Subject: line-following car kit for schools

Hello,

We make components for hobby and toy brands. Several school suppliers now want a complete kit from us: a small robot car that pupils of twelve and up solder and assemble themselves, and that then follows a black line on a white floor. We plan on 100,000 kits a year.

The track is 15 mm black tape on white sheet, with bends down to 100 mm radius, in room light of 300 to 1,000 lux. A 3 m loop should take no more than a minute on fresh cells. The car runs at 3 V from two AA cells (14.5 x 50.5 mm), which the school supplies and pupils change without tools. There is no computer in the room, so the car must work as soon as it is built, and a pupil should be able to follow the signal from floor to wheel with a cheap meter. Pupils will hold a wheel to feel it pull. That must not break anything.

The finished car goes into a tray compartment of 120 x 100 x 70 mm. Without cells it should weigh no more than 120 g, to stay in a cheap postage step. Two double lessons with an iron and a screwdriver should be enough to build it.

Any drive that we tool up must also sell on its own to customers who use TT-pattern wheels and brackets. That means a 5.4 mm shaft with flats 3.7 mm apart, two 3 mm holes 17.5 mm apart and 20.6 mm from the axle, and one 2.8 mm hole 13.9 mm on the axle's other side.

The contents of the bag, with their share of the tools, should cost us about 4 US dollars.

We have a toolroom, presses, lathes, moulding machines, zinc casting, wire forming, die cutting and assembly benches. Regular suppliers bring us electronics, circuit boards, motors, rubber goods and fixings.

Regards,
Product planning

# The design

**What the track asks of the wheels**

The car will weigh a little over 100 g, and two cells add about 50 g, so I work with 1.5 N on the floor. If one wheel had to drag all of that at a friction of 0.3, with a 41 mm wheel, it would need 1.5 x 0.3 x 20.5 = 9 N mm. That is a pessimistic bound, and it sets the running torque.

The 100 mm bends decide the steering. One driven axle with a steered front on a 63 mm wheelbase turns on 63 / tan 30° = 109 mm at 30 degrees of lock, which misses, and it needs a linkage and an actuator as well. Two separately driven wheels can pivot about the stopped one. With the tyres 76.8 mm apart, the car's centre then turns on 38 mm. So I use two gear motors and a third point that slides.

**A board that is also the car**

A moulded chassis plate of 105 x 72 x 2 mm in ABS weighs 16 g. On a car of about 104 g that uses up the whole 120 g, and it costs another tool. The circuit board has to be there anyway, so it becomes the chassis: 1.6 mm FR4, 105 mm long, with copper on the underside only to keep it cheap.

A small processor could steer, but a pupil with a meter sees nothing inside it. I use a dual comparator. Each side has a photoresistor in a divider with a trimmer. The comparator's two halves compare left with right, with swapped inputs, and each switches one motor through a transistor. A red indicator across each motor shows which one runs. When the right sensor meets black, the right motor stops and the car turns right. Each motor also gets a chip diode, because its switch-off spike would exceed the indicator's 5 V reverse rating.

The sliding point is an M5 x 30 bolt through the board at x 96, with a nut under the board and a cap nut whose dome runs on the floor. A castor would need its own mouldings, while this is three bought fixings. The motors lie ahead of the axle and keep weight on the skid.

**Forty-eight to one in a flat box**

A 130-size motor turns at about 4,800 rpm on 3 V. A single worm stage of 48 to 1 at module 0.5 needs a wheel 25 mm across before any case is added, and it would very likely lock when a pupil pushes the car. I use a crown gear to turn the corner from the motor, then three spur meshes. The ratio is 29/10 x 33/12 x 32/13 x 32/13 = 48.3. All three spur meshes share a centre distance of 11.25 mm, so the four gears after the motor's pinion sit on two 2 mm pins in a case 22.5 mm wide.

That gives 99 rpm at the wheel, or 213 mm/s unloaded. At 0.3 mN m, a quarter of its stall torque, the motor loses a quarter of its speed, which leaves 160 mm/s. Only one wheel drives at a time, so the car's centre moves at about 80 mm/s and 3 m takes about 38 s.

At 70 % efficiency the wheel gets 10 N mm running, against the 9 needed, and 40 N mm when held. Held, the last mesh carries 40 / 8 = 5 N on a 1.9 mm face. With a form factor of 0.3 that is 5 / (1.9 x 0.5 x 0.3) = 18 MPa, and acetal yields at around 60.

At 200,000 drives a year the gears are moulded in acetal and the case in ABS. The case splits on the motor's axis, so both halves come out of the tool without slides. A soft strap hooked to the case holds the motor on its seat without screws. The shaft and the bracket holes follow the TT pattern. The model still leaves the bracket holes empty.

**Holding the drives on**

Brackets and screws would add parts to every bag, so foam tape holds each gearbox under the board on a pad of 32 x 17.4 mm. This is the car's weakest joint. The wheel's 0.5 N acts 18.8 mm outboard of the pad's middle: 9.4 N mm over a section modulus of 1,615 mm³ gives 6 kPa at the inboard edge. With the motor's weight ahead, I estimate 8 kPa at the front inboard corner, which is more than foam tape likes at rest. A pressed, tapped bracket must screw the gearboxes to the board by their bracket holes; with its screws it must fit in the 16 g left, and it adds cost. Cells should be pressed in with the car in the hand, not on the floor.

The tyre clears the board's rear tab by about 1.2 mm. The drives are therefore taped to a printed outline, along a gauge block pegged into the board's two middle holes.

The wheels are ABS. The tyre is a stock 31.5 x 2.65 silicone O-ring stretched 13 % into a groove, which saves a rubber tool.

**Seeing a 15 mm line**

The photoresistors are 19.4 mm apart, so their centres lie 2.2 mm outside each edge of the tape. Height matters most. With the faces 5 mm above the floor I estimate five to six times as much light on the white side as on the black. At 20 mm that falls to about 1.6, which a trimmer setting could easily swamp. A flat pinched on each lead stops under the board and sets the height. The red emitters sit 6.8 mm further forward with their tips at 15 mm.

**Cells, leads and order of work**

The cells lie across the car in an open polypropylene tray, taped on top with its middle about 12 mm ahead of the axle. Its two leads loop inboard of the right wheel, pass through a 3.2 mm hole and end on pads underneath. They must be kept clear of the tyre. Swapped leads could destroy the comparator, so a printed cross must mark the red pad; the model shows no print yet. Two cells put in backwards do the same harm, as their flat ends also touch the raised plus contacts. The tray needs ribs there that only a cell's cap can pass. The motor leads are short and end just ahead of the motors, where an iron reaches them.

The drives leave our benches assembled: pins, crown gear, second gear, motor with its pinion, third gear, output gear, outer half, two screws, strap. The cell tray leaves them with its contacts already set on their eyelets. Our benches also fit the skid to the board, as its nuts need an 8 mm spanner. They crop the soldered parts' leads, which would otherwise need side cutters in class, and kink them so that the parts stay in the board when it is turned over. With the long legs gone, the flats on the indicators and emitters and the stripes on the capacitors show which way round they go. Pupils solder the top parts, fit the tray, hang the sensors, tape on the drives with their wheels and solder their leads. The comparator plugs in last and can be pulled out again. To open a drive, unsolder its leads, peel it off its tape, which holds both case halves, and take off the wheel, the strap and the two screws. It goes back on fresh tape.

**Against the email**

- 100,000 a year: not shown. The plastic pieces are moulded, and motors, electronics and fixings are bought. But 19 mouldings a kit make 1.9 million a year, so cavities, cycle times and bench hours must be set against our free capacity.
- Compartment of 120 x 100 x 70 mm: met, at 105 x 88 x 62 mm over hub screws and lead loops. The tray itself ends at 48 mm.
- 120 g without cells: open. The estimate is about 104 g before the bracket, its screws and the new switch, which must fit in the 16 g left and are still to be weighed.
- 100 mm bends: met by geometry, to be tested on the track.
- 15 mm line in 300 to 1,000 lux: to be tested.
- 3 m in a minute: about 38 s by calculation, to be timed. Tired cells will be slower.
- Two AA cells without tools: met for length, as 53.8 mm between the end walls, less 0.8 for the plus contact and 50.5 for the cell, leaves 2.5 mm for the pressed spring. The grips overhang each cell by about 2 mm, so pressing it in and out by hand is to be tested. The thinnest cells are held only lightly, mostly by the springs.
- No computer, signal traceable with a meter: met, as no soldered part lies under the cell tray. Working as soon as it is built: missed, as the two trimmers must first be set on the track. The photoresistors must come in matched pairs and the trimmers set to mid-travel; how close a match is enough is to be tested.
- Held wheel: missed with this tape and switch. The gears are safe by calculation. The bracket's hold and the heating of motor, transistor and switch are to be tested.
- TT pattern: the holes are met, with two of 3 mm, 17.5 mm apart and 20.6 mm from the axle, and one of 2.8 mm at 13.9 mm. The shaft is true to size over its last 3.7 mm, then draft adds up to 0.12 mm towards the case, so deeper hubs need a trial fit.
- Two double lessons: to be tested. The two chip diodes are the fiddly joints.
- Only an iron and a screwdriver: missed. The drives also need the gauge block, until the bracket can locate them. The spanner and the side cutters stay on our benches.
- 4 dollars: not costed. Parts, tool share and bench time must be priced before release. The single-sided board, tape, slide-free case, O-ring tyres and bolt skid all serve it. The bracket, the new switch, the matched photoresistors and the added bench work count against it.

One more compromise: the switch is rated 0.1 A at 30 V and carries about 0.2 A at 3 V, and 0.6 A while a wheel is held. The lower power does not excuse that: a switch rated for at least 0.6 A must replace it, perhaps on a larger footprint, and its life needs a test.

The model that follows has neither the bracket nor the new switch yet. All five items hold up its release:

1. Draw and weigh the bracket, then hold a wheel against it. Its screws through the board must clear the copper and the cell tray, which covers the board above the bracket holes.
2. Find the switch and fit the board to it.
3. Run cars with untouched trimmers.
4. Draw the board's print and the tray's ribs, and try cells in the tray backwards.
5. Price the kit, and set its mouldings and bench hours against our free capacity.

design.py (build123d, millimetres) builds the pieces and their assembly, and ends with product, the parts list, where each made piece names the folder of its shop programs. Its other words: bodies: what moves as one, the first standing still; joins: how the copies of a body hold; joints: a tree, each at 0 in the pose drawn; holds_by: the pair that keeps a setting, or hand, or load; flexible: thin and springy; couples: gears, screws, belts and cables; rolls: how it runs on the floor; cables: drawn only; order: each copy with the way it comes from, and how far; show: about six seconds of the product at work; set: formed after fitting; along: threaded on before the wire is fixed; carries: the load of its use; yearly: how many are made in a year; spec: the ratings, loads, sizes and flows of such a product; drives: what moves each axis. Part 1 of 2:

FILE: design.py
"""Line tracking car a circuit board as chassis, two gear motors, a skid and an analogue line sensor."""
import math

from build123d import *


DRAFT = 0.6  # on moulded walls; gear teeth, seats and short faces have none
SLOPE = math.tan(math.radians(DRAFT))
UP = (Align.CENTER, Align.CENTER, Align.MIN)
DOWN = (Align.CENTER, Align.CENTER, Align.MAX)

# Board: x forward from its rear edge, y to the left
BOARD_L, BOARD_W, BOARD_T = 105, 72, 1.6
TAB_L, WAIST_W, TAB_R, WAIST_R = 17, 57, 2.5, 6
EAR_ROOT, EAR_CORNER, EAR_R = 85, (88, 38), 2.8
SKID_X, SKID_HOLE = 96, 5.2
LEAD_HOLE_AT, LEAD_HOLE = (14.5, -30.5), 3.2  # the holder's leads go down through it
PITCH = 2.54  # grid of the leaded parts
# Places of the parts on the left side; the right side is their mirror image
SWITCH_X, SWITCH_ROWS = 4.3, 5
CHIP_X = 19.5
TRIMMER_AT, TRIMMER_PINS = (9.7, 21.5), 5
BASE_RESISTOR_X = (70.3, 65.2)
TRANSISTOR_AT = (76, 6.8)
PULL_UP_AT, DIVIDER_AT = (84, 7.1), (88, 7.1)
INDICATOR_RESISTOR_AT, EMITTER_RESISTOR_AT = (88.4, 19.8), (91.7, 19.8)
INDICATOR_AT, CAPACITOR_AT = (90.3, 31), (98.5, 16)
SENSOR_AT, EMITTER_AT = (93.4, 9.7), (100.2, 9.7)
CAPACITOR_PINS, SENSOR_PINS = 2, 3.4
MOTOR_PADS = ((88.4, 19), (86.8, 28.3))  # plus and ground, on the underside ahead of the motor, where an iron reaches them
SUPPLY_PADS = ((7, -29.5), (6.5, -33))  # plus and minus, on the underside

# Wheel: z outward from its flat back
TYRE_BORE, TYRE_CORD = 36, 2.5  # an ISO 3601 O-ring 31.5 x 2.65 as it sits, stretched by an eighth
GROOVE_DEPTH, TYRE_SQUEEZE = 1.1, 0.1  # the groove's root is TYRE_SQUEEZE larger than the tyre's bore
WHEEL_D, RIM_D = TYRE_BORE + 2 * TYRE_CORD, TYRE_BORE + TYRE_SQUEEZE + 2 * GROOVE_DEPTH
RIM_BORE, RIM_W, WEB_T = 33.4, 3.6, 1.4
HUB_D, HUB_H, HUB_DEPTH, HUB_HOLE = 7.6, 5.4, 3, 2.4
BOSS_D, BOSS_HOLE, BOSS_RADII = 4, 2, (5.4, 10.8)
RIB_W, RIB_H = 1, 3
WHEEL_ANGLE = 36

# Gear motor: origin on the axle in the case's parting, x toward the motor, z outboard
CASE_REAR, CASE_FRONT, CASE_W, CASE_HALF, CASE_WALL = -11.2, 26, 22.5, 9.4, 1.3
CASE_REAR_R, CASE_FRONT_R, CASE_EDGE_R = 4, 0.8, 0.4
NECK_END, NECK_D, NECK_HALF, NECK_R = 38.6, 22.3, 8.6, 3
MOTOR_SEAT, MOTOR_PLAY = 27.6, 0.1
LUG_END, LUG_W, LUG_HALF, LUG_HOLE_X, LUG_HOLE = -16.4, 5, 1.3, -13.9, 2.8
MOUNT_AT, MOUNT_HOLE = (20.6, 8.75), 3
SCREW_AT, SCREW_SINK, SCREW_SINK_D, SCREW_HOLE, SCREW_PILOT = (23.3, 5.8), 1.4, 4, 2.2, 1.7
PEGS_AT, PEG_D, PEG_H, PEG_HOLE = ((24, 9.2), (-8.6, 8.6)), 1.7, 2.5, 1.8
HOOK_TIP, HOOK_ROOT, HOOK_END, HOOK_W, HOOK_GAP, HOOK_H, HOOK_WINDOW = 31, 32.2, 33.8, 5.4, 1.3, 2.3, 0.2
HOOK_R = (1.2, 0.4)  # its back, over which the strap slides on, and its tip
STUD_D, STUD_H, STUD_R, RING_D, RING_H = 4, 2, 0.6, 8, 0.7  # on the outer face, behind the wheel
# The near pin is pressed into the inner half and held by the outer. The axle's pin is pressed into the output gear and turns in the
# inner half, so that the axle runs in both halves, 18 apart
PIN_D, PIN_L, PIN_FOOT, PIN_BOSS = 2, 18, -8.4, 4.4
PIN_SEAT, PIN_BORE = 1.97, 2.08  # pressed, running
LEAD_IN = 0.3
PIN_SPARE = 0.6  # room beyond each pin's end, as ISO 8734 holds this length to 0.5 either way
PIN_ROOM = PIN_FOOT + PIN_L + PIN_SPARE  # how far the hole for the near pin's free end reaches
# Greased gear train, 29/10 x 33/12 x 32/13 x 32/13 = 48 to 1
MODULE, PRESSURE_ANGLE = 0.5, 20
SHIFT, BACKLASH = 0.25, 0.1  # the pinions are shifted out and the wheels in; the backlash comes off the wheels
MOTOR_TEETH, CROWN_TEETH = 10, 29
CROWN_PINION_TEETH, SECOND_TEETH = 12, 33
PINION_TEETH, WHEEL_TEETH = 13, 32
CENTRES = MODULE * (PINION_TEETH + WHEEL_TEETH) / 2
END_PLAY, THRUST_FACE = 0.1, 7.8
CROWN_BOSS, SECOND_BOSS, THIRD_HUB = 3.8, 5, 6.4  # the gears bear on these, clear of teeth and gate marks
CROWN_POST = 6  # the motor's pinion presses the crown gear onto it, so the stack's end play lies above that gear
CROWN_Z = (-5.2, -4, 1, 1.4)  # disc from and to, top of its pinion, top
CROWN_RADII, CROWN_ADDENDUM = (7.1, 8.2), 0.32
SECOND_Z = (-1.2, 0.5, 5.4, 5.5)  # wheel from and to, top of its pinion, top
THIRD_Z = (1.5, 3.5, 5.1, 7.7)  # foot, wheel from and to, top of its pinion
OUTPUT_Z = (5.6, 7.5, 7.7, 10.6, 20)  # wheel from and to, collar, journal, shaft end
AXLE_PIN_TOP = PIN_FOOT + 2 * END_PLAY + PIN_L  # the output gear is pressed onto the standing pin until it stops on the second gear
AXLE_PIN_ROOM = AXLE_PIN_TOP + PIN_SPARE  # the floor of its bore in the output gear
SHAFT_D, SHAFT_FLATS, SHAFT_PLAY, SHAFT_PILOT = 5.4, 3.7, 0.12, 1.8  # the section of the TT motor's standard shaft
JOURNAL_D, JOURNAL_HOLE = 5.52, 5.66
MOTOR_PINION_L, MOTOR_PINION_BORE, MOTOR_PINION_GRIP = 4.6, 1.91, 3.8  # the shaft stops on the floor of its bore
KNURL_TEETH, KNURL_DEPTH = 12, 0.1  # straight knurl on the motor's shaft, under the pinion
# 130 motor: z along its shaft from the can's face; its bushes are drawn in one with can and cap
CAN_D, CAN_FLATS, CAN_L, CAN_WALL, CAP_L, CAP_R = 20.1, 15.1, 20, 0.6, 5, 1.5
MOTOR_END = MOTOR_SEAT + CAN_L + CAP_L
NOSE_D, NOSE_H, TAIL_D, TAIL_H, ROTOR_D, ROTOR_OUT = 6.1, 1.6, 10, 2.2, 2, 10
STACK_D, STACK_Z, STACK_L, AIR_GAP, COMMUTATOR_D = 12.6, -5, 9, 0.3, 3.6
TAG_X, TAG_Z, TAG_OUT = 5.4, -22.5, 2.4
# Strap
EYE_START, EYE_W, EYE_T, EYE_WINDOW = 30, 11, 1.2, (4.6, 6)
BAND_W, BAND_T, BAND_RING = 8, 0.8, 14
STRAP_STRETCH = 0.3  # it is this much short at the hooks and at the motor, and so pulls the motor onto its seat
STRAP_END = MOTOR_END - STRAP_STRETCH
MOTOR_TAPE, TAPE_R = (32, 17.4, 0.65), 1  # it covers the flat of the case

# Cell holder for two AA cells (IEC R6, 14.5 x 50.5): x across the cells, y along them
CELL_D, TRAY_L, TRAY_H, TRAY_WALL, TRAY_END, TRAY_CORNER = 14.5, 57, 13.6, 1.2, 1.7, 3.5
TRAY_W = 2 * (CELL_D + TRAY_WALL)
CELL_Z, RIDGE_H = 8.25, 5.5
RIDGE_HOLLOW = (5, 3.1, 34)  # width, height and lean of the groove under the ridge
GRIP_FROM, GRIP_TO, GRIP_H, GRIP_LEAN, GRIP_R = 7, 21.5, 13.3, (2.5, 1), 2
GRIP_BACK_R = 7.2  # its back curves in faster than the cell, so that it thins to 0.85 at its tip
GRIP_WINDOW, WINDOW_R, SHUT_OFF = 2.3, 0.8, 3  # window in the floor under each grip for the mould's steel, its corners and angle
FIXING_X, FIXING_HOLE = 6.5, 3.2
OUTLET_AT, OUTLET = (3.8, 4), 3
DISH_D, DISH_DEPTH = 7.4, 0.3  # outside, round each eyelet
EYELET_D, EYELET_BORE, EYELET_FLANGE, EYELET_T, EYELET_STAR, EYELET_HOLE = 3, 2.4, 6, 0.3, 5.2, 3.2
DOME_D, DOME_CREST, DOME_NOTCH = 6.6, 4, 2.6  # the plus contacts' rim comes down to the wall, and a cell's cap rides up it
TAG_D, TAG_W = 4.4, 2
WIRE_D, EYE_R, COIL_R, COIL_TAPER, COIL_PITCH, COIL_HALF_TURNS, SPRING_TAIL = 0.5, 1.85, 4.9, 0.25, 4.2, 5, 4.4
HOLDER_TAPE = (20, 50, 0.5)

# Skid, M5
SKID_D, SKID_L, SKID_HEAD, SKID_HEAD_H = 5, 30, 8.5, 2.8
NUT_FLATS, NUT_H = 8, 4.7
CAP_NUT_H, CAP_NUT_HEX, CAP_NUT_DEPTH = 10, 4, 6  # DIN 1587; it clamps nothing, and locks by being tightened on the bolt's end

# Electrical parts that are pieces of their own; resistors, transistors and flyback diodes come with the board
SWITCH_W, SWITCH_BASE, SWITCH_H, SWITCH_TOP, SWITCH_TRAVEL, SWITCH_LATCHED = 8, 4.6, 8.4, 14, 2.5, 1.5
STEM, STEM_TIP = (4.4, 3.4), (3, 2)
SWITCH_CATCH, SWITCH_LEDGE = (4.4, 0.3, 0.6), 1.6  # width, thickness of the arm and of the barb; the height it hooks at
TRIMMER_W, TRIMMER_LIFT, TRIMMER_T, KNOB_D, KNOB_H = 6.4, 3.2, 2.4, 6.2, 2.2
SOCKET_H, CHIP, CHIP_LEG, CHIP_LIFT = 3.6, (9.3, 6.4, 3.2), (0.5, 0.25), 2
SOCKET_GRIP = 0.02  # its contacts are this much tight on the chip's legs
LED_D, LED_H, LED_FLANGE, LED_FLAT = 5, 8.6, 5.8, 2.55
LED_POST, LED_FLAG = 2, (1.4, 0.6, 2)
CAPACITOR, SLEEVE_T, VENT = (5.2, 11), 0.25, (3.4, 0.2, 0.1)
EMITTER_TIP = 15  # above the floor
SENSOR_FACE = 5
SENSOR_T = 2
LEG_D, LEG_THROUGH = 0.5, 2.4
LEG_STOP = (1.3, 0.2, 0.8)  # a flat pinched on each hanging lead, which stops under the board and sets the height

AXLE_X, AXLE_Z, MOTOR_Y = 32.8, WHEEL_D / 2, 19.6
BOARD_Z = AXLE_Z + CASE_W / 2 + MOTOR_TAPE[2]
DECK_Z = BOARD_Z + BOARD_T
HOLDER_X, HOLDER_Z = 44.5, DECK_Z + HOLDER_TAPE[2]
WHEEL_SEAT = OUTPUT_Z[-1] - HUB_DEPTH  # the tyre then clears the board's rear tab by 1.15
END_WALL = TRAY_END - SLOPE * CELL_Z  # the holder's end wall at the eyelets
SIDES = (-1, 1)  # right, left


def both(*points):
    """Each point and its mirror image across the x axis."""
    return [(x, side * y) for x, y in points for side in SIDES]


def row(centre, step, count=2):
    return [(centre[0] + step[0] * (k - (count - 1) / 2), centre[1] + step[1] * (k - (count - 1) / 2)) for k in range(count)]


def board_parts():
    """Each leaded part's drill, and its holes from pin 1 on."""
    left, right = (row((CHIP_X, side * 1.5 * PITCH), (-side * PITCH, 0), 4) for side in (1, -1))
    parts = {
        "SW1": (0.9, [pin for side in (1, -1) for pin in row((SWITCH_X + side * SWITCH_ROWS / 2, 0), (0, PITCH), 3)]),
        "U1": (0.8, left + right),
    }
    for k, side in enumerate(SIDES):
        def at(place):
            return place[0], side * place[1]
        outward, (x, y), half = (0, side * 3 * PITCH), at(TRIMMER_AT), TRIMMER_PINS / 2
        parts |= {
            f"RV{1 + k}": (1, [(x + side * half, y - side * half), (x, y + side * half), (x - side * half, y - side * half)]),
            f"R{3 + k}": (0.8, row(at(PULL_UP_AT), outward)),
            f"R{5 + k}": (0.8, row(at(EMITTER_RESISTOR_AT), outward)),
            f"R{7 + k}": (0.8, row(at(DIVIDER_AT), outward)),
            f"R{9 + k}": (0.8, row((BASE_RESISTOR_X[k], 0), outward)),
            f"R{11 + k}": (0.8, row(at(INDICATOR_RESISTOR_AT), outward)),
            f"R{13 + k}": (0.8, row(at(SENSOR_AT), (0, side * SENSOR_PINS))),
            f"Q{1 + k}": (0.8, row(at(TRANSISTOR_AT), (-PITCH, 0), 3)),
            f"C{1 + k}": (0.8, row(at(CAPACITOR_AT), (CAPACITOR_PINS, 0))),
            f"D{1 + k}": (0.9, row(at(INDICATOR_AT), (0, -side * PITCH))),
            f"D{4 + k}": (0.9, row(at(EMITTER_AT), (-PITCH, 0))),
        }
    return parts


BOARD_PARTS = board_parts()
BOARD_HOLES = [((SKID_X, 0), SKID_HOLE), (LEAD_HOLE_AT, LEAD_HOLE), *[((HOLDER_X + s * FIXING_X, 0), FIXING_HOLE) for s in SIDES]]


# ---------------------------------------------------------------- chassis

def make_board():
    half = [(0, BOARD_W / 2), (TAB_L, BOARD_W / 2), (TAB_L, WAIST_W / 2), (EAR_ROOT, WAIST_W / 2), EAR_CORNER]
    other = [(x, -y) for x, y in half]
    with BuildPart() as board:
        with BuildSketch() as outline:
            with BuildLine():
                Polyline(*other[::-1], *half)
                ThreePointArc(half[-1], (BOARD_L, 0), other[-1])
            make_face()
            for corner, radius in zip(half[2:], (TAB_R, WAIST_R, EAR_R)):
                fillet([outline.vertices().sort_by_distance((*place, 0))[0] for place in both(corner)], radius)
            for place, d in BOARD_HOLES:
                with Locations(place):
                    Circle(d / 2, mode=Mode.SUBTRACT)
            for drill, pins in BOARD_PARTS.values():
                with Locations(*pins):
                    Circle(drill / 2, mode=Mode.SUBTRACT)
        extrude(amount=BOARD_T)
    return board.part


def tape(length, width, thickness):
    with BuildPart() as pad:
        with BuildSketch():
            RectangleRounded(length, width, TAPE_R)
        extrude(amount=thickness)
    return pad.part


def make_motor_tape():
    return tape(*MOTOR_TAPE)


def make_holder_tape():
    return tape(*HOLDER_TAPE)


# ---------------------------------------------------------------- wheel

def flatted(d, flats):
    with BuildSketch() as section:
        Circle(d / 2)
        Rectangle(d + 1, flats, mode=Mode.INTERSECT)
    return section.sketch


def make_wheel():
    bosses = [(r * math.cos(k * math.pi / 2), r * math.sin(k * math.pi / 2)) for r in BOSS_RADII for k in range(4)]
    with BuildPart() as wheel:
        Cylinder(RIM_D / 2, RIM_W, align=UP)
        with BuildSketch(Plane.XY.offset(RIM_W)):
            Circle(RIM_BORE / 2)
        extrude(amount=WEB_T - RIM_W, taper=3, mode=Mode.SUBTRACT)  # dished face
        fillet(wheel.edges().filter_by_position(Axis.Z, WEB_T - 0.01, WEB_T + 0.01), 0.5)
        with Locations((0, 0, RIM_W / 2)):
            Torus((TYRE_BORE + TYRE_CORD + TYRE_SQUEEZE) / 2, TYRE_CORD / 2, mode=Mode.SUBTRACT)  # groove for the tyre
        with BuildSketch(Plane.XY.offset(WEB_T)):
            Rectangle(RIM_BORE + 1, RIB_W)
            Rectangle(RIB_W, RIM_BORE + 1)
        extrude(amount=RIB_H - WEB_T)
        with Locations((0, 0, WEB_T)):
            Cone(HUB_D / 2, HUB_D / 2 - SLOPE * HUB_H, HUB_H - WEB_T, align=UP)
            with Locations(*bosses):
                Cone(BOSS_D / 2, BOSS_D / 2 - SLOPE * HUB_H, HUB_H - WEB_T, align=UP)
        with Locations(*bosses):
            Cone(BOSS_HOLE / 2 - SLOPE * HUB_H, BOSS_HOLE / 2, HUB_H, align=UP, mode=Mode.SUBTRACT)
        extrude(flatted(SHAFT_D + SHAFT_PLAY, SHAFT_FLATS + SHAFT_PLAY), amount=HUB_DEPTH, mode=Mode.SUBTRACT)
        extrude(flatted(SHAFT_D + 0.8, SHAFT_FLATS + 0.8), amount=0.4, taper=45, mode=Mode.SUBTRACT)  # lead-in
        Cylinder(HUB_HOLE / 2, HUB_H, align=UP, mode=Mode.SUBTRACT)
    return wheel.part


def make_tyre():
    with BuildPart() as tyre:
        Torus((TYRE_BORE + TYRE_CORD) / 2, TYRE_CORD / 2)
    return tyre.part


# ---------------------------------------------------------------- gearbox

def lead_in(d, depth=LEAD_IN):
    """The chamfer at the mouth of a hole that runs up from z = 0."""
    with BuildPart() as mouth:
        Cone(d / 2 + depth, d / 2, depth, align=UP)
    return mouth.part


def case_outline(inset):
    with BuildSketch() as outline:
        with Locations(((CASE_REAR + CASE_FRONT) / 2, 0)):
            Rectangle(CASE_FRONT - CASE_REAR - 2 * inset, CASE_W - 2 * inset)
        fillet(outline.vertices().group_by(Axis.X)[0], CASE_REAR_R - inset)
        if inset < CASE_FRONT_R:
            fillet(outline.vertices().group_by(Axis.X)[-1], CASE_FRONT_R - inset)
    return outline.sketch


def half_barrel(d, half, start, end, corner=0):
    """Half of a flat-sided barrel along x, above the parting, with draft on its ends."""
    with BuildPart() as barrel:
        with BuildSketch(Plane.YZ.offset(start)) as section:
            add(flatted(d, 2 * half))
            if corner:
                fillet([v for v in section.vertices() if abs(v.Y) > half - 0.1], corner)
        extrude(amount=end - start)
        with BuildSketch(Plane.XZ):
            Polygon((start, 0), (end, 0), (end - SLOPE * d, d), (start + SLOPE * d, d), align=None)
        extrude(amount=d, both=True, mode=Mode.INTERSECT)
    return barrel.part


def case_room():
    """The gear chamber and the motor's pocket in one case half."""
    depth = CASE_HALF - CASE_WALL
    posts = [(MOUNT_AT, MOUNT_HOLE / 2 + 1), (SCREW_AT, SCREW_SINK_D / 2 + 0.5), *[(at, PEG_HOLE / 2 + 0.9) for at in PEGS_AT]]
    pocket = half_barrel(CAN_D + 2 * MOTOR_PLAY, CAN_FLATS / 2 + MOTOR_PLAY / 2, MOTOR_SEAT - SLOPE * CAN_FLATS / 2, NECK_END + 1)
    nose = half_barrel(NOSE_D + MOTOR_PLAY, NOSE_D, CASE_FRONT - 2 * CASE_WALL, MOTOR_SEAT + 1)
    with BuildPart() as room:
        extrude(case_outline(CASE_WALL), amount=depth, taper=DRAFT)
        for at, radius in posts:
            with Locations(*both(at)):
                Cone(radius, radius + SLOPE * depth, depth, align=UP, mode=Mode.SUBTRACT)
        add([pocket, nose])
    return room.part.solids().sort_by(SortBy.VOLUME)[-1]


def case_half():
    """What both halves share: z runs from the parting to the half's own face."""
    neck, room = half_barrel(NECK_D, NECK_HALF, CASE_FRONT - CASE_WALL, NECK_END, NECK_R), case_room()
    with BuildPart() as case:
        extrude(case_outline(0), amount=CASE_HALF, taper=DRAFT)
        fillet(case.edges().group_by(Axis.Z)[-1], CASE_EDGE_R)
        add(neck)
        with Locations(((LUG_END + CASE_REAR + 1) / 2, 0)):
            Box(CASE_REAR + 1 - LUG_END, LUG_W, LUG_HALF, align=UP)
        with BuildSketch(Plane.XZ) as hook:  # for the strap
            lip, top = NECK_HALF + HOOK_GAP, NECK_HALF + HOOK_H
            Polygon((HOOK_ROOT, NECK_HALF), (HOOK_END, NECK_HALF), (HOOK_END, top), (HOOK_TIP, top), (HOOK_TIP, lip), (HOOK_ROOT, lip), align=None)
            for x, radius in zip((HOOK_END, HOOK_TIP), HOOK_R):
                fillet(hook.vertices().sort_by_distance((x, top, 0))[0], radius)
        extrude(amount=HOOK_W / 2, both=True)
        add(room, mode=Mode.SUBTRACT)
        with Locations((HOOK_ROOT, 0, NECK_HALF)):  # window under the hook's lip
            Box(HOOK_ROOT - HOOK_TIP + HOOK_WINDOW, HOOK_W + 2 * HOOK_WINDOW, 2, align=(Align.MAX, Align.CENTER, Align.MAX), mode=Mode.SUBTRACT)
        with Locations(*both(MOUNT_AT)):
            Cone(MOUNT_HOLE / 2, MOUNT_HOLE / 2 + SLOPE * CASE_HALF, CASE_HALF, align=UP, mode=Mode.SUBTRACT)
        with Locations((LUG_HOLE_X, 0)):
            Cylinder(LUG_HOLE / 2, LUG_HALF, align=UP, mode=Mode.SUBTRACT)
    return case.part


def make_outer_case():
    shell, floor = case_half(), CASE_HALF - CASE_WALL
    with BuildPart() as case:
        add(shell)
        with Locations((0, 0, THRUST_FACE)):
            Cylinder(RING_D / 2, CASE_HALF + RING_H - THRUST_FACE, align=UP)  # outer bearing of the axle
            Cylinder(JOURNAL_HOLE / 2, CASE_HALF, align=UP, mode=Mode.SUBTRACT)
            add(lead_in(JOURNAL_HOLE), mode=Mode.SUBTRACT)
        with Locations((CENTRES, 0, CASE_HALF)):
            Cylinder(STUD_D / 2, STUD_H, align=UP)
        fillet(case.edges().group_by(Axis.Z)[-1], STUD_R)
        with Locations((CENTRES, 0, THRUST_FACE)):
            Cylinder(PIN_BOSS / 2, floor - THRUST_FACE, align=UP)
            Cylinder(PIN_BORE / 2, PIN_ROOM - THRUST_FACE, align=UP, mode=Mode.SUBTRACT)
            add(lead_in(PIN_BORE, 0.4), mode=Mode.SUBTRACT)
        with Locations(*both(*PEGS_AT)):
            Cone(PEG_HOLE / 2, PEG_HOLE / 2 + SLOPE * CASE_HALF, CASE_HALF, align=UP, mode=Mode.SUBTRACT)
            add(lead_in(PEG_HOLE + 2 * SLOPE * LEAD_IN), mode=Mode.SUBTRACT)
        with Locations(*both(SCREW_AT)):
            Cone(SCREW_HOLE / 2, SCREW_HOLE / 2 + SLOPE * CASE_HALF, CASE_HALF, align=UP, mode=Mode.SUBTRACT)
            with Locations((0, 0, CASE_HALF)):
                Cylinder(SCREW_SINK_D / 2, SCREW_SINK, align=DOWN, mode=Mode.SUBTRACT)
    return case.part


def make_inner_case():
    shell, floor = case_half(), CASE_HALF - CASE_WALL
    posts = [(0, END_PLAY - SECOND_Z[0], PIN_BOSS, PIN_BORE), (CENTRES, -CROWN_Z[0], CROWN_POST, PIN_SEAT)]  # the axle's inner bearing, the near pin's seat
    with BuildPart() as case:
        add(shell)
        for x, top, post, bore in posts:
            with Locations((x, 0, top)):
                Cone(post / 2, post / 2 + SLOPE * (floor - top), floor - top, align=UP)
                Cylinder(bore / 2, -PIN_FOOT - top, align=UP, mode=Mode.SUBTRACT)
                add(lead_in(bore), mode=Mode.SUBTRACT)
        with Locations(*both(*PEGS_AT)):
            Cylinder(PEG_D / 2, PEG_H, align=DOWN)
            with Locations((0, 0, CASE_WALL)):  # cored from outside
                Cone(PEG_HOLE / 2, PEG_HOLE / 2 + SLOPE * floor, floor, align=UP, mode=Mode.SUBTRACT)
        chamfer(case.edges().group_by(Axis.Z)[0], LEAD_IN)
        with Locations(*both(SCREW_AT)):
            Cone(SCREW_PILOT / 2, SCREW_PILOT / 2 - SLOPE * CASE_HALF, CASE_HALF, align=UP, mode=Mode.SUBTRACT)
    return case.part


def tooth_half_angle(teeth, shift, radius):
    """Half the angle that an involute tooth fills at that radius."""
    pressure, thinned = math.radians(PRESSURE_ANGLE), BACKLASH if shift < 0 else 0
    local = math.acos(min(MODULE * teeth / 2 * math.cos(pressure) / radius, 1))
    at_pitch = (math.pi / 2 + 2 * shift * math.tan(pressure) - thinned / MODULE) / teeth
    return at_pitch + (math.tan(pressure) - pressure) - (math.tan(local) - local)


def tip_radius(teeth, shift):
    return MODULE * (teeth / 2 + shift + 1)


def gear_outline(teeth, shift, z, phase=0):
    """Involute teeth at height z, the first on the x axis unless turned by phase."""
    tip = tip_radius(teeth, shift)
    root = tip - 2.25 * MODULE
    start = max(MODULE * teeth / 2 * math.cos(math.radians(PRESSURE_ANGLE)), root)
    flank = [start + (tip - start) * f for f in (0, 0.4, 1)]

    def point(k, radius, side):
        angle = math.radians(phase) + 2 * math.pi * k / teeth + side * tooth_half_angle(teeth, shift, radius)
        return radius * math.cos(angle), radius * math.sin(angle)

    edges = []
    for k in range(teeth):
        rise, fall = ([point(k, r, side) for r in flank] for side in (-1, 1))
        edges += [Edge.make_three_point_arc(*rise), Edge.make_line(rise[-1], fall[-1]), Edge.make_three_point_arc(*fall)]
        if start > root:
            edges += [Edge.make_line(point(k, root, -1), rise[0]), Edge.make_line(fall[0], point(k, root, 1))]
        edges.append(Edge.make_line(point(k, root, 1), point(k + 1, root, -1)))
    return Pos(0, 0, z) * Face(Wire(edges))


def spur_pinion(teeth, foot, top, phase=0):
    """The ends of its teeth are chamfered at the top, where the next wheel drops into mesh."""
    tip = tip_radius(teeth, SHIFT)
    with BuildPart() as pinion:
        extrude(gear_outline(teeth, SHIFT, foot, phase), amount=top - foot, dir=(0, 0, 1))
        with BuildSketch(Plane.XZ):
            Polygon((tip - 2 * LEAD_IN, top), (tip + 2 * LEAD_IN, top - 2 * LEAD_IN), (tip + 2 * LEAD_IN, top), align=None)
        revolve(mode=Mode.SUBTRACT)
    return pinion.part


def running_bore(foot, top):
    """A gear's bore on its pin, with a lead-in at each end."""
    r = PIN_BORE / 2
    with BuildPart() as bore:
        with BuildSketch(Plane.XZ):
            Polygon((0, foot), (r + LEAD_IN, foot), (r, foot + LEAD_IN), (r, top - LEAD_IN), (r + LEAD_IN, top), (0, top), align=None)
        revolve()
    return bore.part


def crown_tooth(radius):
    """A crown tooth's section at that radius: the gap of the motor pinion where the two roll on each other."""
    rolling = radius * MOTOR_TEETH / CROWN_TEETH
    lean = math.tan(math.acos(MODULE * MOTOR_TEETH / 2 * math.cos(math.radians(PRESSURE_ANGLE)) / rolling))
    half = rolling * (math.pi / MOTOR_TEETH - tooth_half_angle(MOTOR_TEETH, SHIFT, rolling)) - BACKLASH / 2
    tip, root = crown_levels()
    top, foot = half - lean * (tip + rolling), half + lean * (-rolling - root)
    with BuildSketch(Plane.YZ.offset(radius)) as section:
        Polygon((-foot, root), (foot, root), (top, tip), (-top, tip), align=None)
    return section.sketch


def crown_levels():
    """Tip and root of the crown's teeth, below the motor's axis."""
    return CROWN_ADDENDUM - MODULE * MOTOR_TEETH / 2, -tip_radius(MOTOR_TEETH, SHIFT) - MODULE / 4


def make_crown_gear():
    foot, web, pinion, top = CROWN_Z
    inner, outer = CROWN_RADII
    with BuildPart() as tooth:
        loft([crown_tooth(inner), crown_tooth(outer)])
    with BuildPart() as gear:
        with Locations((0, 0, foot)):
            Cylinder(outer + 0.1, crown_levels()[1] - foot, align=UP)
        with Locations((0, 0, web)):
            Cylinder(inner - 0.1, -web, align=UP, mode=Mode.SUBTRACT)
        with PolarLocations(0, CROWN_TEETH):
            add(tooth.part)
        add(spur_pinion(CROWN_PINION_TEETH, web, pinion))
        with Locations((0, 0, pinion)):
            Cylinder(CROWN_BOSS / 2, top - pinion, align=UP)
        add(running_bore(foot, top), mode=Mode.SUBTRACT)
    return gear.part


def make_second_gear():
    foot, face, pinion, top = SECOND_Z
    with BuildPart() as gear:
        extrude(gear_outline(SECOND_TEETH, -SHIFT, foot, 180), amount=face - foot, dir=(0, 0, 1))
        add(spur_pinion(PINION_TEETH, face, pinion, 180))
        with Locations((0, 0, pinion)):
            Cylinder(SECOND_BOSS / 2, top - pinion, align=UP)
        add(running_bore(foot, top), mode=Mode.SUBTRACT)
    return gear.part


def make_third_gear():
    foot, under, face, top = THIRD_Z
    with BuildPart() as gear:
        extrude(gear_outline(WHEEL_TEETH, -SHIFT, under), amount=face - under, dir=(0, 0, 1))
        add(spur_pinion(PINION_TEETH, face, top))
        with Locations((0, 0, foot)):
            Cylinder(THIRD_HUB / 2, under - foot, align=UP)
        add(running_bore(foot, top), mode=Mode.SUBTRACT)
    return gear.part


def make_output_gear():
    foot, face, collar, journal, end = OUTPUT_Z
    grown, pilot = JOURNAL_D - SHAFT_D, end - AXLE_PIN_ROOM - CASE_WALL
    with BuildPart() as gear:
        extrude(gear_outline(WHEEL_TEETH, -SHIFT, foot, -WHEEL_ANGLE), amount=face - foot, dir=(0, 0, 1))
        with Locations((0, 0, face)):
            Cylinder(RING_D / 2 - 0.2, collar - face, align=UP)
            Cylinder(JOURNAL_D / 2, journal - face, align=UP)
        with BuildSketch(Plane.XY.offset(journal)):
            add(flatted(JOURNAL_D, SHAFT_FLATS + grown))
        extrude(amount=grown / 2 / SLOPE, taper=DRAFT)
        with BuildSketch(Plane.XY.offset(journal)):
            add(flatted(SHAFT_D, SHAFT_FLATS))
        extrude(amount=end - journal)
        chamfer(gear.edges().group_by(Axis.Z)[-1], LEAD_IN)
        with Locations((0, 0, end)):  # for the hub screw
            Cone(SHAFT_PILOT / 2 - SLOPE * pilot, SHAFT_PILOT / 2, pilot, align=DOWN, mode=Mode.SUBTRACT)
        with Locations((0, 0, foot)):  # for the axle's pin
            Cylinder(PIN_SEAT / 2, AXLE_PIN_ROOM - foot, align=UP, mode=Mode.SUBTRACT)
            add(lead_in(PIN_SEAT), mode=Mode.SUBTRACT)
    return gear.part


def make_motor_pinion():
    with BuildPart() as pinion:
        extrude(gear_outline(MOTOR_TEETH, SHIFT, 0), amount=MOTOR_PINION_L, dir=(0, 0, 1))
        Cylinder(MOTOR_PINION_BORE / 2, MOTOR_PINION_GRIP, align=UP, mode=Mode.SUBTRACT)
        add(lead_in(MOTOR_PINION_BORE), mode=Mode.SUBTRACT)
    return pinion.part


def strap_plan(offset):
    """The strap's line round the motor, offset outward from the faces that it lies on."""
    half = [(EYE_START, NECK_HALF + 0.1 + offset), (NECK_END + 0.2, NECK_HALF + offset), (STRAP_END + offset, CAN_FLATS / 2 + offset)]
    with BuildSketch(Plane.XZ) as plan:
        Polygon(*[(x, -z) for x, z in half], *half[::-1], align=None)
        fillet(plan.vertices().group_by(Axis.X)[-1], CAP_R + offset)
    return plan.sketch


def make_strap():
    tip, (window_l, window_w) = STRAP_END + BAND_T, EYE_WINDOW
    with BuildPart() as strap:
        with BuildSketch():
            with Locations(((EYE_START + tip) / 2, 0)):
                Trapezoid(BAND_W + 0.4, tip - EYE_START, 89, rotation=-90)
        extrude(amount=CASE_W, both=True)
        with BuildSketch(Plane.YZ.offset(STRAP_END - CAP_R)):  # ring round the motor's rear bearing
            Circle(BAND_RING / 2)
        extrude(amount=CAP_R + BAND_T)
        extrude(strap_plan(BAND_T), amount=CASE_W, both=True, mode=Mode.INTERSECT)
        with BuildSketch():  # eyes
            with Locations(((EYE_START + NECK_END) / 2, 0)):
                RectangleRounded(NECK_END - EYE_START, EYE_W, 1)
        extrude(amount=NECK_HALF + EYE_T, both=True)
        extrude(strap_plan(0), amount=CASE_W, both=True, mode=Mode.SUBTRACT)
        with Locations((HOOK_ROOT + STRAP_STRETCH + window_l / 2, 0)):
            Box(window_l, window_w, CASE_W, mode=Mode.SUBTRACT)
        with Locations((STRAP_END, 0)):
            Cylinder(TAIL_D / 2 + 0.1, 3, rotation=(0, 90, 0), mode=Mode.SUBTRACT)
    return strap.part


# ---------------------------------------------------------------- 130 motor, bought

def make_motor_can():
    with BuildPart() as can:
        extrude(flatted(CAN_D, CAN_FLATS), amount=-CAN_L)
        fillet(can.edges().group_by(Axis.Z)[-1], 0.8)
        with BuildSketch(Plane.XY.offset(-CAN_WALL)):
            add(flatted(CAN_D - 2 * CAN_WALL, CAN_FLATS - 2 * CAN_WALL))
        extrude(amount=-CAN_L, mode=Mode.SUBTRACT)
        Cylinder(NOSE_D / 2, NOSE_H, align=UP)  # holds the front bush
        Hole(ROTOR_D / 2 + 0.02)
        with Locations(*[(side * CAN_D / 2, y, -CAN_L) for side in SIDES for y in (-1.5, 1.5)]):
            Box(3, 0.8, 3.6, mode=Mode.SUBTRACT)  # slits beside the tabs that hold the end cap
        with BuildSketch(Plane.XZ.offset(CAN_FLATS / 2), Plane.XZ.offset(-CAN_FLATS / 2)):
            with Locations((-3, -12.4)):
                Trapezoid(3, 4.4, 76, rotation=180)
        extrude(amount=0.3, both=True, mode=Mode.SUBTRACT)  # dents that stop the magnets
    return can.part


def make_motor_magnet():
    with BuildPart() as magnet:
        with BuildSketch(Plane.XY.offset(STACK_Z + 1.5)):
            add(flatted(CAN_D - 2 * CAN_WALL, CAN_FLATS - 2 * CAN_WALL))
            Circle(STACK_D / 2 + AIR_GAP, mode=Mode.SUBTRACT)
            with Locations((3, 0)):
                Rectangle(CAN_D, CAN_D, align=(Align.MIN, Align.CENTER), mode=Mode.INTERSECT)
        extrude(amount=-STACK_L - 3)
    return magnet.part


def brush_section():
    """A leaf brush with its solder tag, beside the commutator."""
    with BuildSketch() as leaf:
        r, out = COMMUTATOR_D / 2 + 0.02, CAN_FLATS / 2 + TAG_OUT
        Polygon((r, -2), (r + 0.3, -2), (r + 0.3, 4), (TAG_X + 0.15, 4), (TAG_X + 0.15, out), (TAG_X - 0.15, out), (TAG_X - 0.15, 4.3), (r, 4.3), align=None)
    return leaf.sketch


def make_motor_brush():
    with BuildPart() as brush:
        extrude(brush_section(), amount=1, both=True)
        with Locations((TAG_X, CAN_FLATS / 2 + TAG_OUT - 1)):
            Cylinder(0.5, 1, rotation=(0, 90, 0), mode=Mode.SUBTRACT)
    return brush.part


def make_motor_cap():
    with BuildPart() as cap:
        with BuildSketch(Plane.XY.offset(-CAN_L)):
            add(flatted(CAN_D, CAN_FLATS))
        extrude(amount=-CAP_L)
        fillet(cap.edges().group_by(Axis.Z)[0], CAP_R)
        with Locations((0, 0, -CAN_L - CAP_L)):
            Cylinder(TAIL_D / 2, TAIL_H, align=DOWN)  # holds the rear bush
        fillet(cap.edges().group_by(Axis.Z)[0], 0.5)
        with BuildSketch(Plane.XY.offset(-CAN_L)):
            add(flatted(CAN_D - 5, CAN_FLATS - 2.6))
        extrude(amount=1.2 - CAP_L, mode=Mode.SUBTRACT)
        with Locations(*[(side * CAN_D / 2, 0, -CAN_L) for side in SIDES]):
            Box(2.6, 3.8, CAP_L, align=DOWN, mode=Mode.SUBTRACT)  # grooves for the can's tabs
        with Locations(*[(side * TAG_X, CAN_FLATS / 2, TAG_Z) for side in SIDES]):
            Box(0.3, 7.1, 2, mode=Mode.SUBTRACT)
        Hole(ROTOR_D / 2 + 0.02, CAN_L + CAP_L + TAIL_H)
    return cap.part


def make_motor_rotor():
    tail = -CAN_L - CAP_L - TAIL_H - 0.5
    with BuildPart() as rotor:
        with BuildSketch(Plane.XY.offset(STACK_Z)):  # three-slot laminations
            Circle(STACK_D / 2)
            Circle(STACK_D / 2 - 1, mode=Mode.SUBTRACT)
            with PolarLocations(STACK_D / 2, 3, start_angle=60):
                Rectangle(3, 1.6, mode=Mode.SUBTRACT)
            Circle(2)
            with PolarLocations(STACK_D / 4, 3):
                Rectangle(STACK_D / 2 - 1, 1.8)
        extrude(amount=-STACK_L)
        with Locations((0, 0, tail)):
            Cylinder(ROTOR_D / 2, ROTOR_OUT - tail, align=UP)
        chamfer(rotor.edges().group_by(Axis.Z)[-1] + rotor.edges().group_by(Axis.Z)[0], 0.2)
        with BuildSketch(Plane.XY.offset(ROTOR_OUT)):
            with PolarLocations(ROTOR_D / 2, KNURL_TEETH):
                RegularPolygon(KNURL_DEPTH, 4)
        extrude(amount=-MOTOR_PINION_GRIP, mode=Mode.SUBTRACT)
        with Locations((0, 0, 1.3 - CAN_L - CAP_L)):
            Cylinder(COMMUTATOR_D / 2, 6, align=UP)
        with Locations((0, 0, -CAN_WALL - 0.1)):
            Cylinder(1.6, 2, align=DOWN)  # thrust sleeve
    return rotor.part


def make_motor_coil():
    with BuildPart() as coil:
        with BuildSketch(Plane.YZ.offset(2.1)):
            with Locations((0, STACK_Z - STACK_L / 2)):
                RectangleRounded(5, STACK_L + 3.2, 1.6)
                Rectangle(1.8, STACK_L, mode=Mode.SUBTRACT)
        extrude(amount=2.5)
    return coil.part


# ---------------------------------------------------------------- cell holder

def tray_section():
    """Across the two troughs, with the side walls curving in over the cells."""
    foot = TRAY_W / 2 - SLOPE * CELL_Z
    with BuildSketch(Plane.XZ) as section:
        with Locations((0, CELL_Z)):
            SlotOverall(TRAY_W, 2 * GRIP_BACK_R)
            Rectangle(TRAY_W, GRIP_H - CELL_Z, align=(Align.CENTER, Align.MIN), mode=Mode.INTERSECT)
        Polygon((-foot, 0), (foot, 0), (TRAY_W / 2, CELL_Z), (-TRAY_W / 2, CELL_Z), align=None)
        with Locations(*[(side * CELL_D / 2, CELL_Z) for side in SIDES]):
            Circle(CELL_D / 2, mode=Mode.SUBTRACT)
        with Locations((0, RIDGE_H)):
            Rectangle(CELL_D, TRAY_H, align=(Align.CENTER, Align.MIN), mode=Mode.SUBTRACT)
    return section.sketch


def tray_side():
    """The side wall seen from the front, with the two grips that hold a cell in."""
    grip = [(GRIP_TO, CELL_Z), (GRIP_TO - GRIP_LEAN[1], GRIP_H), (GRIP_FROM + GRIP_LEAN[0], GRIP_H), (GRIP_FROM, CELL_Z)]
    half = [(TRAY_L / 2, 0), (TRAY_L / 2, CELL_Z), *grip]
    with BuildSketch(Plane.YZ) as side:
        Polygon(*half, *[(-y, z) for y, z in half[::-1]], align=None)
        fillet([v for v in side.vertices() if abs(v.X) < GRIP_TO + 1], GRIP_R)
    return side.sketch


def grip_windows(height=CELL_Z):
    """The room under the four grips, from the holder's underside up."""
    shut = math.tan(math.radians(SHUT_OFF))
    with BuildPart() as window:
        for z in (0, height):
            inner, outer = CELL_D - GRIP_WINDOW - shut * (GRIP_H - z), CELL_D + SLOPE * (CELL_Z - z)
            with BuildSketch(Plane.XY.offset(z)):
                with Locations(((inner + outer) / 2, (GRIP_FROM + GRIP_TO) / 2)):
                    RectangleRounded(outer - inner, GRIP_TO - GRIP_FROM + 2 * WINDOW_R + 2 * shut * (CELL_Z - z), WINDOW_R)
        loft(ruled=True)
        mirror(about=Plane.XZ)
        mirror(about=Plane.YZ)
    return window.part


def ridge_hollow():
    width, height, lean = RIDGE_HOLLOW
    with BuildPart() as hollow:
        with BuildSketch():
            Rectangle(width, TRAY_L - 2 * TRAY_END)
        extrude(amount=height, taper=lean)
    return hollow.part


def between_end_walls():
    inside = TRAY_L / 2 - TRAY_END
    with BuildSketch(Plane.YZ) as room:
        Polygon((-inside, 0), (inside, 0), (inside + SLOPE * TRAY_H, TRAY_H), (-inside - SLOPE * TRAY_H, TRAY_H), align=None)
    return room.sketch


def make_tray():
    end, foot, top = TRAY_L / 2, TRAY_W / 2 - SLOPE * CELL_Z, TRAY_W / 2 - SLOPE * (TRAY_H - CELL_Z)
    windows, hollow = grip_windows(), ridge_hollow()
    with BuildPart() as walls:
        with BuildSketch(Plane.XZ) as outline:
            Polygon((-foot, 0), (foot, 0), (TRAY_W / 2, CELL_Z), (top, TRAY_H), (-top, TRAY_H), (-TRAY_W / 2, CELL_Z), align=None)
            fillet(outline.vertices().group_by(Axis.Y)[-1], TRAY_CORNER)
        extrude(amount=end, both=True)
        extrude(between_end_walls(), amount=TRAY_W, both=True, mode=Mode.SUBTRACT)
        extrude(end_wall_holes(), amount=end, both=True, mode=Mode.SUBTRACT)
        with Locations(*[(cell * CELL_D / 2, side * end, CELL_Z) for cell in SIDES for side in SIDES]):
            Cylinder(DISH_D / 2, 2 * DISH_DEPTH, rotation=(90, 0, 0), mode=Mode.SUBTRACT)
    with BuildPart() as tray:
        extrude(tray_section(), amount=end - 1, both=True)
        extrude(tray_side(), amount=TRAY_W, both=True, mode=Mode.INTERSECT)
        add(windows, mode=Mode.SUBTRACT)
        add(walls.part)
        add(hollow, mode=Mode.SUBTRACT)
        with Locations(*[(side * FIXING_X, 0) for side in SIDES]):
            Cylinder(FIXING_HOLE / 2, CELL_Z, align=UP, mode=Mode.SUBTRACT)
    return tray.part


def end_wall_holes():
    with BuildSketch(Plane.XZ) as holes:
        with Locations(*[(side * CELL_D / 2, CELL_Z) for side in SIDES]):
            Circle(EYELET_HOLE / 2)
        with Locations(*[(side * OUTLET_AT[0], OUTLET_AT[1]) for side in SIDES]):
            Circle(OUTLET / 2)
    return holes.sketch


def spring_moves(link):
    """The wire's moves from its tail to its tip: a length to feed, or (angle, radius, pitch) to wind."""
    eye, spiral = (135, EYE_R, 0), (EYE_R + COIL_R) / 2
    tail = [(180, EYE_R, 0), (90, EYE_R, 0), CELL_D] if link else [SPRING_TAIL]
    coils = [(180, COIL_R - COIL_TAPER * (k + 0.5), COIL_PITCH) for k in range(COIL_HALF_TURNS)]
    return [*tail, eye, (80, spiral, 0), (100, spiral, COIL_PITCH), *coils, (180, COIL_R - COIL_TAPER * (COIL_HALF_TURNS + 1), 0)]


def spring_start(link):
    """Where the wire begins and its heading; the coil stands on the origin."""
    return (Vector(EYE_R - CELL_D, 0), 90) if link else (Vector(-SPRING_TAIL, -EYE_R), 0)


def conical_spring(link):
    """At its free length, as the holder is empty; a cell presses it 9 to 10 shorter, with about 3.5 N."""
    start, heading = spring_start(link)
    points = [start]  # about a millimetre apart
    for move in spring_moves(link):
        at = points[-1]
        if isinstance(move, tuple):
            angle, radius, pitch = move
            centre, steps = at + Vector(0, radius).rotate(Axis.Z, heading), round(math.radians(angle) * radius)
            points += [centre + Vector(0, -radius, pitch * angle / 360 * k / steps).rotate(Axis.Z, heading + angle * k / steps) for k in range(1, steps + 1)]
            heading += angle
        else:
            steps = round(move)
            points += [at + Vector(move * k / steps, 0).rotate(Axis.Z, heading) for k in range(1, steps + 1)]
    line = Edge.make_spline(points)
    with BuildPart() as spring:
        with BuildSketch(Plane(line @ 0, z_dir=line % 0)):
            Circle(WIRE_D / 2)
        sweep(path=Wire([line.trim(k / 8, (k + 1) / 8) for k in range(8)]))
    return spring.part


def make_minus_spring():
    return conical_spring(link=False)


def make_link_spring():
    return conical_spring(link=True)


def eyelet_shank():
    """As set: through the wall and the contact that lies on it at +z, the split end spread outside."""
    wall = END_WALL - DISH_DEPTH
    with BuildPart() as shank:
        with BuildSketch(Plane.XY.offset(-wall)):
            Circle(EYELET_STAR / 2)
            with PolarLocations(EYELET_STAR / 2, 6):
                Triangle(a=1.6, B=70, C=70, rotation=90, mode=Mode.SUBTRACT, align=(Align.CENTER, Align.CENTER))
        extrude(amount=-EYELET_T)
        with Locations((0, 0, -wall - EYELET_T)):
            Cylinder(EYELET_D / 2, wall + WIRE_D + EYELET_T, align=UP)
    return shank.part


def make_eyelet():
    """Its flat rim clamps a spring's eye."""
    with BuildPart() as eyelet:
        add(eyelet_shank())
        with Locations((0, 0, WIRE_D)):
            Cylinder(EYELET_FLANGE / 2, EYELET_T, align=UP)
        Hole(EYELET_BORE / 2)
    return eyelet.part


def make_plus_eyelet():
    """Its domed rim covers the tag or the link's eye, whose tail leaves toward +x."""
    rim, crest, room = DOME_D / 2, WIRE_D + EYELET_T, TAG_D / 2 + 0.05
    with BuildPart() as eyelet:
        with BuildSketch(Plane.XZ):
            Polygon((0, WIRE_D), (room, WIRE_D), (rim - EYELET_T, 0), (rim, 0), (DOME_CREST / 2, crest), (0, crest), align=None)
        revolve()
        Box(DOME_D, DOME_NOTCH, WIRE_D, align=(Align.MIN, Align.CENTER, Align.MIN), mode=Mode.SUBTRACT)
        add(eyelet_shank())
        Hole(EYELET_BORE / 2)
    return eyelet.part


def make_solder_tag():
    with BuildPart() as tag:
        with BuildSketch():
            Circle(TAG_D / 2)
            with Locations((SPRING_TAIL / 2 + 0.5, 0)):
                SlotOverall(SPRING_TAIL + 1.6, TAG_W)
            Circle(EYELET_HOLE / 2, mode=Mode.SUBTRACT)
        extrude(amount=WIRE_D)
    return tag.part


# ---------------------------------------------------------------- fasteners, bought

def pan_screw(d, length, head_d, head_h, point):
    with BuildPart() as screw:
        with BuildSketch(Plane.XZ):
            with BuildLine():
                Polyline((0, head_h), (0, -length), (d / 2 - point / 2, -length), (d / 2, point - length), (d / 2, 0), (head_d / 2, 0), (head_d / 2, 0.3 * head_h))
                TangentArc((0, head_h), (head_d / 2, 0.3 * head_h), tangent=(1, 0))
            make_face()
        revolve()
        with BuildSketch(Plane.XZ, Plane.YZ):  # cross recess
            Polygon((-0.1 * d, 0.2 * head_h), (0.1 * d, 0.2 * head_h), (0.32 * head_d, head_h), (-0.32 * head_d, head_h), align=None)
        extrude(amount=0.11 * d, both=True, mode=Mode.SUBTRACT)
    return screw.part


def make_case_screw():
    return pan_screw(2, 16, 3.8, 1.6, 1.5)


def make_hub_screw():
    return pan_screw(2.2, 7, 4.2, 1.8, 1.7)


def make_skid_bolt():
    return pan_screw(SKID_D, SKID_L, SKID_HEAD, SKID_HEAD_H, 0.5)


def hexagon(height):
    with BuildPart() as nut:
        Cylinder(NUT_FLATS / 2 + 0.7, height, align=UP)
        chamfer(nut.edges().filter_by(GeomType.CIRCLE), 0.6)
        with BuildSketch():
            RegularPolygon(NUT_FLATS / 2, 6, major_radius=False)
        extrude(amount=height, mode=Mode.INTERSECT)
    return nut.part


def make_skid_nut():
    blank = hexagon(NUT_H)
    with BuildPart() as nut:
        add(blank)
        Hole(SKID_D / 2)
    return nut.part


def make_cap_nut():
    blank, dome = hexagon(CAP_NUT_HEX), NUT_FLATS / 2 - 0.2
    with BuildPart() as nut:
        add(blank)
        Cylinder(dome, CAP_NUT_H - dome, align=UP)
        with Locations((0, 0, CAP_NUT_H - dome)):
            Sphere(dome)
        Cylinder(SKID_D / 2, CAP_NUT_DEPTH, align=UP, mode=Mode.SUBTRACT)
    return nut.part

def make_gear_pin():
    with BuildPart() as pin:
        Cylinder(PIN_D / 2, PIN_L, align=UP)
        chamfer(pin.edges().filter_by(GeomType.CIRCLE), 0.2)
    return pin.part


# ---------------------------------------------------------------- electrical parts, bought

def switch_catches():
    """The two hooks by which the cover holds on the base."""
    width, arm, barb = SWITCH_CATCH
    side, ledge = SWITCH_W / 2, SWITCH_LEDGE
    with BuildPart() as catches:
        with BuildSketch(Plane.YZ):
            Polygon((side - arm, SWITCH_BASE), (side - arm, ledge), (side - barb, ledge), (side - arm, ledge - 0.8), (side, ledge - 0.8), (side, SWITCH_BASE), align=None)
            mirror(about=Plane.YZ)
        extrude(amount=width / 2, both=True)
    return catches.part


def make_switch_base():
    catches, (width, _, barb) = switch_catches(), SWITCH_CATCH
    with BuildPart() as base:
        Box(SWITCH_W, SWITCH_W, SWITCH_BASE, align=UP)
        with Locations((0, 0, SWITCH_H - 1 - SWITCH_TRAVEL - 1)):
            Box(STEM[0] + 1.4, STEM[1] + 1.4, SWITCH_H, align=UP, mode=Mode.SUBTRACT)
        with Locations(*[(0, side * SWITCH_W / 2, SWITCH_LEDGE) for side in SIDES]):
            Box(width, 2 * barb, SWITCH_BASE, align=DOWN, mode=Mode.SUBTRACT)  # recesses for the cover's catches
        add(catches, mode=Mode.SUBTRACT)
        with GridLocations(SWITCH_ROWS, PITCH, 2, 3):
            Box(0.3, 0.6, LEG_THROUGH + 0.6, align=DOWN)
    return base.part


def make_switch_cover():
    catches = switch_catches()
    with BuildPart() as cover:
        with Locations((0, 0, SWITCH_BASE)):
            Box(SWITCH_W, SWITCH_W, SWITCH_H - SWITCH_BASE, align=UP)
            chamfer(cover.edges().group_by(Axis.Z)[-1], 0.3)
            Box(STEM[0] + 1.4, STEM[1] + 1.4, SWITCH_H - SWITCH_BASE - 1, align=UP, mode=Mode.SUBTRACT)
            Box(STEM[0] + 0.2, STEM[1] + 0.2, SWITCH_H, align=UP, mode=Mode.SUBTRACT)
        add(catches)
    return cover.part


def make_switch_stem():
    with BuildPart() as stem:
        with Locations((0, 0, SWITCH_H - 2)):
            Box(STEM[0] + 1.2, STEM[1] + 1.2, 1, align=UP)
            Box(*STEM, 2.3 + SWITCH_TRAVEL, align=UP)
            Box(*STEM_TIP, SWITCH_TOP - SWITCH_H + 2, align=UP)
        chamfer(stem.edges().group_by(Axis.Z)[-1], 0.3)
    return stem.part


def make_socket():
    """DIP-8: 2.54 pitch, rows 7.62 apart."""
    with BuildPart() as socket:
        Box(4 * PITCH, 4 * PITCH, SOCKET_H, align=UP)
        with Locations((0, 0, SOCKET_H)):
            Box(4 * PITCH, 5, 1, align=DOWN, mode=Mode.SUBTRACT)
        Box(6, 3.4, SOCKET_H, align=UP, mode=Mode.SUBTRACT)
        with GridLocations(PITCH, 3 * PITCH, 4, 2):
            Box(0.6, 0.25, LEG_THROUGH + 0.3, align=DOWN)
            with Locations((0, 0, 0.8)):
                Box(CHIP_LEG[0], CHIP_LEG[1] - SOCKET_GRIP, SOCKET_H, align=UP, mode=Mode.SUBTRACT)
    return socket.part


def make_chip():
    length, width, height = CHIP
    with BuildPart() as chip:
        with BuildSketch():
            Rectangle(length, width)
        extrude(amount=height / 2, taper=7, both=True)
        with Locations((length / 2, 0, height / 2)):
            Cylinder(0.9, 1, mode=Mode.SUBTRACT)  # notch at pin 1
    return chip.part


def make_chip_leg():
    """Origin: the middle of the chip's height, over the leg's row; the chip lies toward -y."""
    (width, t), reach = CHIP_LEG, 1.5 * PITCH - CHIP[1] / 2
    with BuildPart() as leg:
        with BuildSketch(Plane.YZ) as bend:
            Polygon((-reach, -t / 2), (-t / 2, -t / 2), (-t / 2, -CHIP_LIFT), (t / 2, -CHIP_LIFT), (t / 2, t / 2), (-reach, t / 2), align=None)
            fillet(bend.vertices().sort_by_distance((t, t, 0))[0], 1.5 * t)
        extrude(amount=0.75, both=True)
        with Locations((0, 0, -CHIP_LIFT)):
            Box(width, t, SOCKET_H - 1, align=DOWN)
    return leg.part


def make_trimmer_body():
    with BuildPart() as body:
        with BuildSketch(Plane.XY.offset(TRIMMER_LIFT)) as plan:
            Rectangle(TRIMMER_W + 0.4, TRIMMER_W + 0.6)
            fillet(plan.vertices().group_by(Axis.Y)[-1], 2.6)
        extrude(amount=TRIMMER_T)
        Hole(1.02)
        with Locations((0, 0, TRIMMER_LIFT)):
            Cylinder(1.6, 0.7, align=UP, mode=Mode.SUBTRACT)
    return body.part


def make_trimmer_knob():
    top = TRIMMER_LIFT + TRIMMER_T + KNOB_H
    with BuildPart() as knob:
        with Locations((0, 0, top)):
            Cylinder(KNOB_D / 2, KNOB_H, align=DOWN)
            chamfer(knob.edges().group_by(Axis.Z)[-1], 0.3)
            Cylinder(1, KNOB_H + TRIMMER_T, align=DOWN)
            Box(4.2, 0.9, 1.4, align=DOWN, mode=Mode.SUBTRACT)  # cross slot
            Box(0.9, 3.2, 1.4, align=DOWN, mode=Mode.SUBTRACT)
        with Locations((0, 0, TRIMMER_LIFT)):
            Cylinder(1.5, 0.7, align=UP)
    return knob.part


def make_trimmer_leg():
    with BuildPart() as leg:
        Box(1.6, 0.3, TRIMMER_LIFT, align=UP)
        Box(0.8, 0.3, LEG_THROUGH + 0.6, align=DOWN)
        with BuildSketch(Plane.XZ):
            with Locations((0, TRIMMER_LIFT / 2)):
                SlotOverall(1.8, 0.7, rotation=90)
        extrude(amount=0.3, both=True, mode=Mode.SUBTRACT)
    return leg.part


def lens():
    with BuildPart() as lamp:
        Cylinder(LED_D / 2, LED_H, align=UP)
        fillet(lamp.edges().group_by(Axis.Z)[-1], LED_D / 2 - 0.05)
        Cylinder(LED_FLANGE / 2, 1, align=UP)
        with Locations((LED_FLAT, 0)):  # flat on the cathode's side
            Box(1, LED_FLANGE, 1, align=(Align.MIN, Align.CENTER, Align.MIN), mode=Mode.SUBTRACT)
    return lamp.part


def lead_post():
    """The flagged end of a lead, which the lens is cast round."""
    with BuildPart() as post:
        Cylinder(LEG_D / 2, LED_POST, align=UP)
        with Locations((0, 0, LED_POST)):
            Box(*LED_FLAG, align=UP)
    return post.part


def make_emitter():
    body, post = lens(), lead_post()
    with BuildPart() as lamp:
        add(body)
        with GridLocations(PITCH, 0, 2, 1):
            add(post, mode=Mode.SUBTRACT)
    return lamp.part


def make_indicator():
    body = lens()
    with BuildPart() as lamp:
        add(body)
        with GridLocations(PITCH, 0, 2, 1):
            Cylinder(LEG_D / 2, LEG_THROUGH, align=DOWN)
    return lamp.part


def make_capacitor_can():
    d, height = CAPACITOR
    with BuildPart() as can:
        Cylinder(d / 2 - 2 * SLEEVE_T, height - SLEEVE_T, align=UP)
        with Locations((0, 0, height - SLEEVE_T)):
            for turn in (45, -45):  # scored vent
                Box(*VENT, rotation=(0, 0, turn), align=DOWN, mode=Mode.SUBTRACT)
        with GridLocations(CAPACITOR_PINS, 0, 2, 1):
            Cylinder(LEG_D / 2, LEG_THROUGH, align=DOWN)
    return can.part


def make_capacitor_sleeve():
    d, height = CAPACITOR
    with BuildPart() as sleeve:
        Cylinder(d / 2, height, align=UP)
        fillet(sleeve.edges().filter_by(GeomType.CIRCLE), 0.4)
        with Locations((0, 0, 1.8)):
            Torus(d / 2 + 0.4, 0.6, mode=Mode.SUBTRACT)  # neck where the can is rolled onto its seal
        Cylinder(d / 2 - 2 * SLEEVE_T, height - SLEEVE_T, align=UP, mode=Mode.SUBTRACT)
        Hole(d / 2 - 0.8)
    return sleeve.part


def make_photoresistor():
    with BuildPart() as cell:
        extrude(flatted(5.1, 4.3), amount=SENSOR_T)
    return cell.part


def hanging_lead(foot):
    """From that height above the floor up through the board, under which its flat stops."""
    with BuildPart() as wire:
        Cylinder(LEG_D / 2, DECK_Z + 0.3 - foot, align=UP)
        with Locations((0, 0, BOARD_Z - foot)):
            Box(*LEG_STOP, rotation=(0, 0, 90), align=DOWN)
    return wire.part


def make_emitter_lead():
    wire, post = hanging_lead(EMITTER_TIP + LED_H), lead_post()
    with BuildPart() as lead:
        add(wire)
        add(post, rotation=(180, 0, 0))
    return lead.part


def make_photoresistor_lead():
    return hanging_lead(SENSOR_FACE + SENSOR_T)


# ---------------------------------------------------------------- assembly

# The left gear motor is the right one turned over
DRIVES = [Pos(AXLE_X, side * MOTOR_Y, AXLE_Z) * Rot(-side * 90, 0, 0) for side in SIDES]
AXLES = [drive * Rot(0, 0, WHEEL_ANGLE) for drive in DRIVES]
MOTORS = [drive * Location(Plane((MOTOR_SEAT, 0, 0), x_dir=(0, 1, 0), z_dir=(-1, 0, 0))) for drive in DRIVES]
TRIMMERS = [Pos(TRIMMER_AT[0], side * TRIMMER_AT[1], DECK_Z) * Rot(0, 0, 90 - side * 90) for side in SIDES]
HOLDER = Pos(HOLDER_X, 0, HOLDER_Z)
SWITCH = Pos(SWITCH_X, 0, DECK_Z)


def contact(cell, end):
    """On the inside of the holder's right (-1) or left (1) end wall, at the rear (-1) or front (1) cell; z points along the cell."""
    return HOLDER * Pos(cell * CELL_D / 2, end * (TRAY_L / 2 - END_WALL), CELL_Z) * Rot(end * 90, 0, 0)


TO_OUTLET = math.degrees(math.atan2(CELL_Z - OUTLET_AT[1], CELL_D / 2 - OUTLET_AT[0]))
TAIL_ANGLE = math.degrees(math.atan2(-EYE_R, -SPRING_TAIL))

if __name__ == "__main__":
    outer_case, inner_case, strap, gear_pin, case_screw = make_outer_case(), make_inner_case(), make_strap(), make_gear_pin(), make_case_screw()
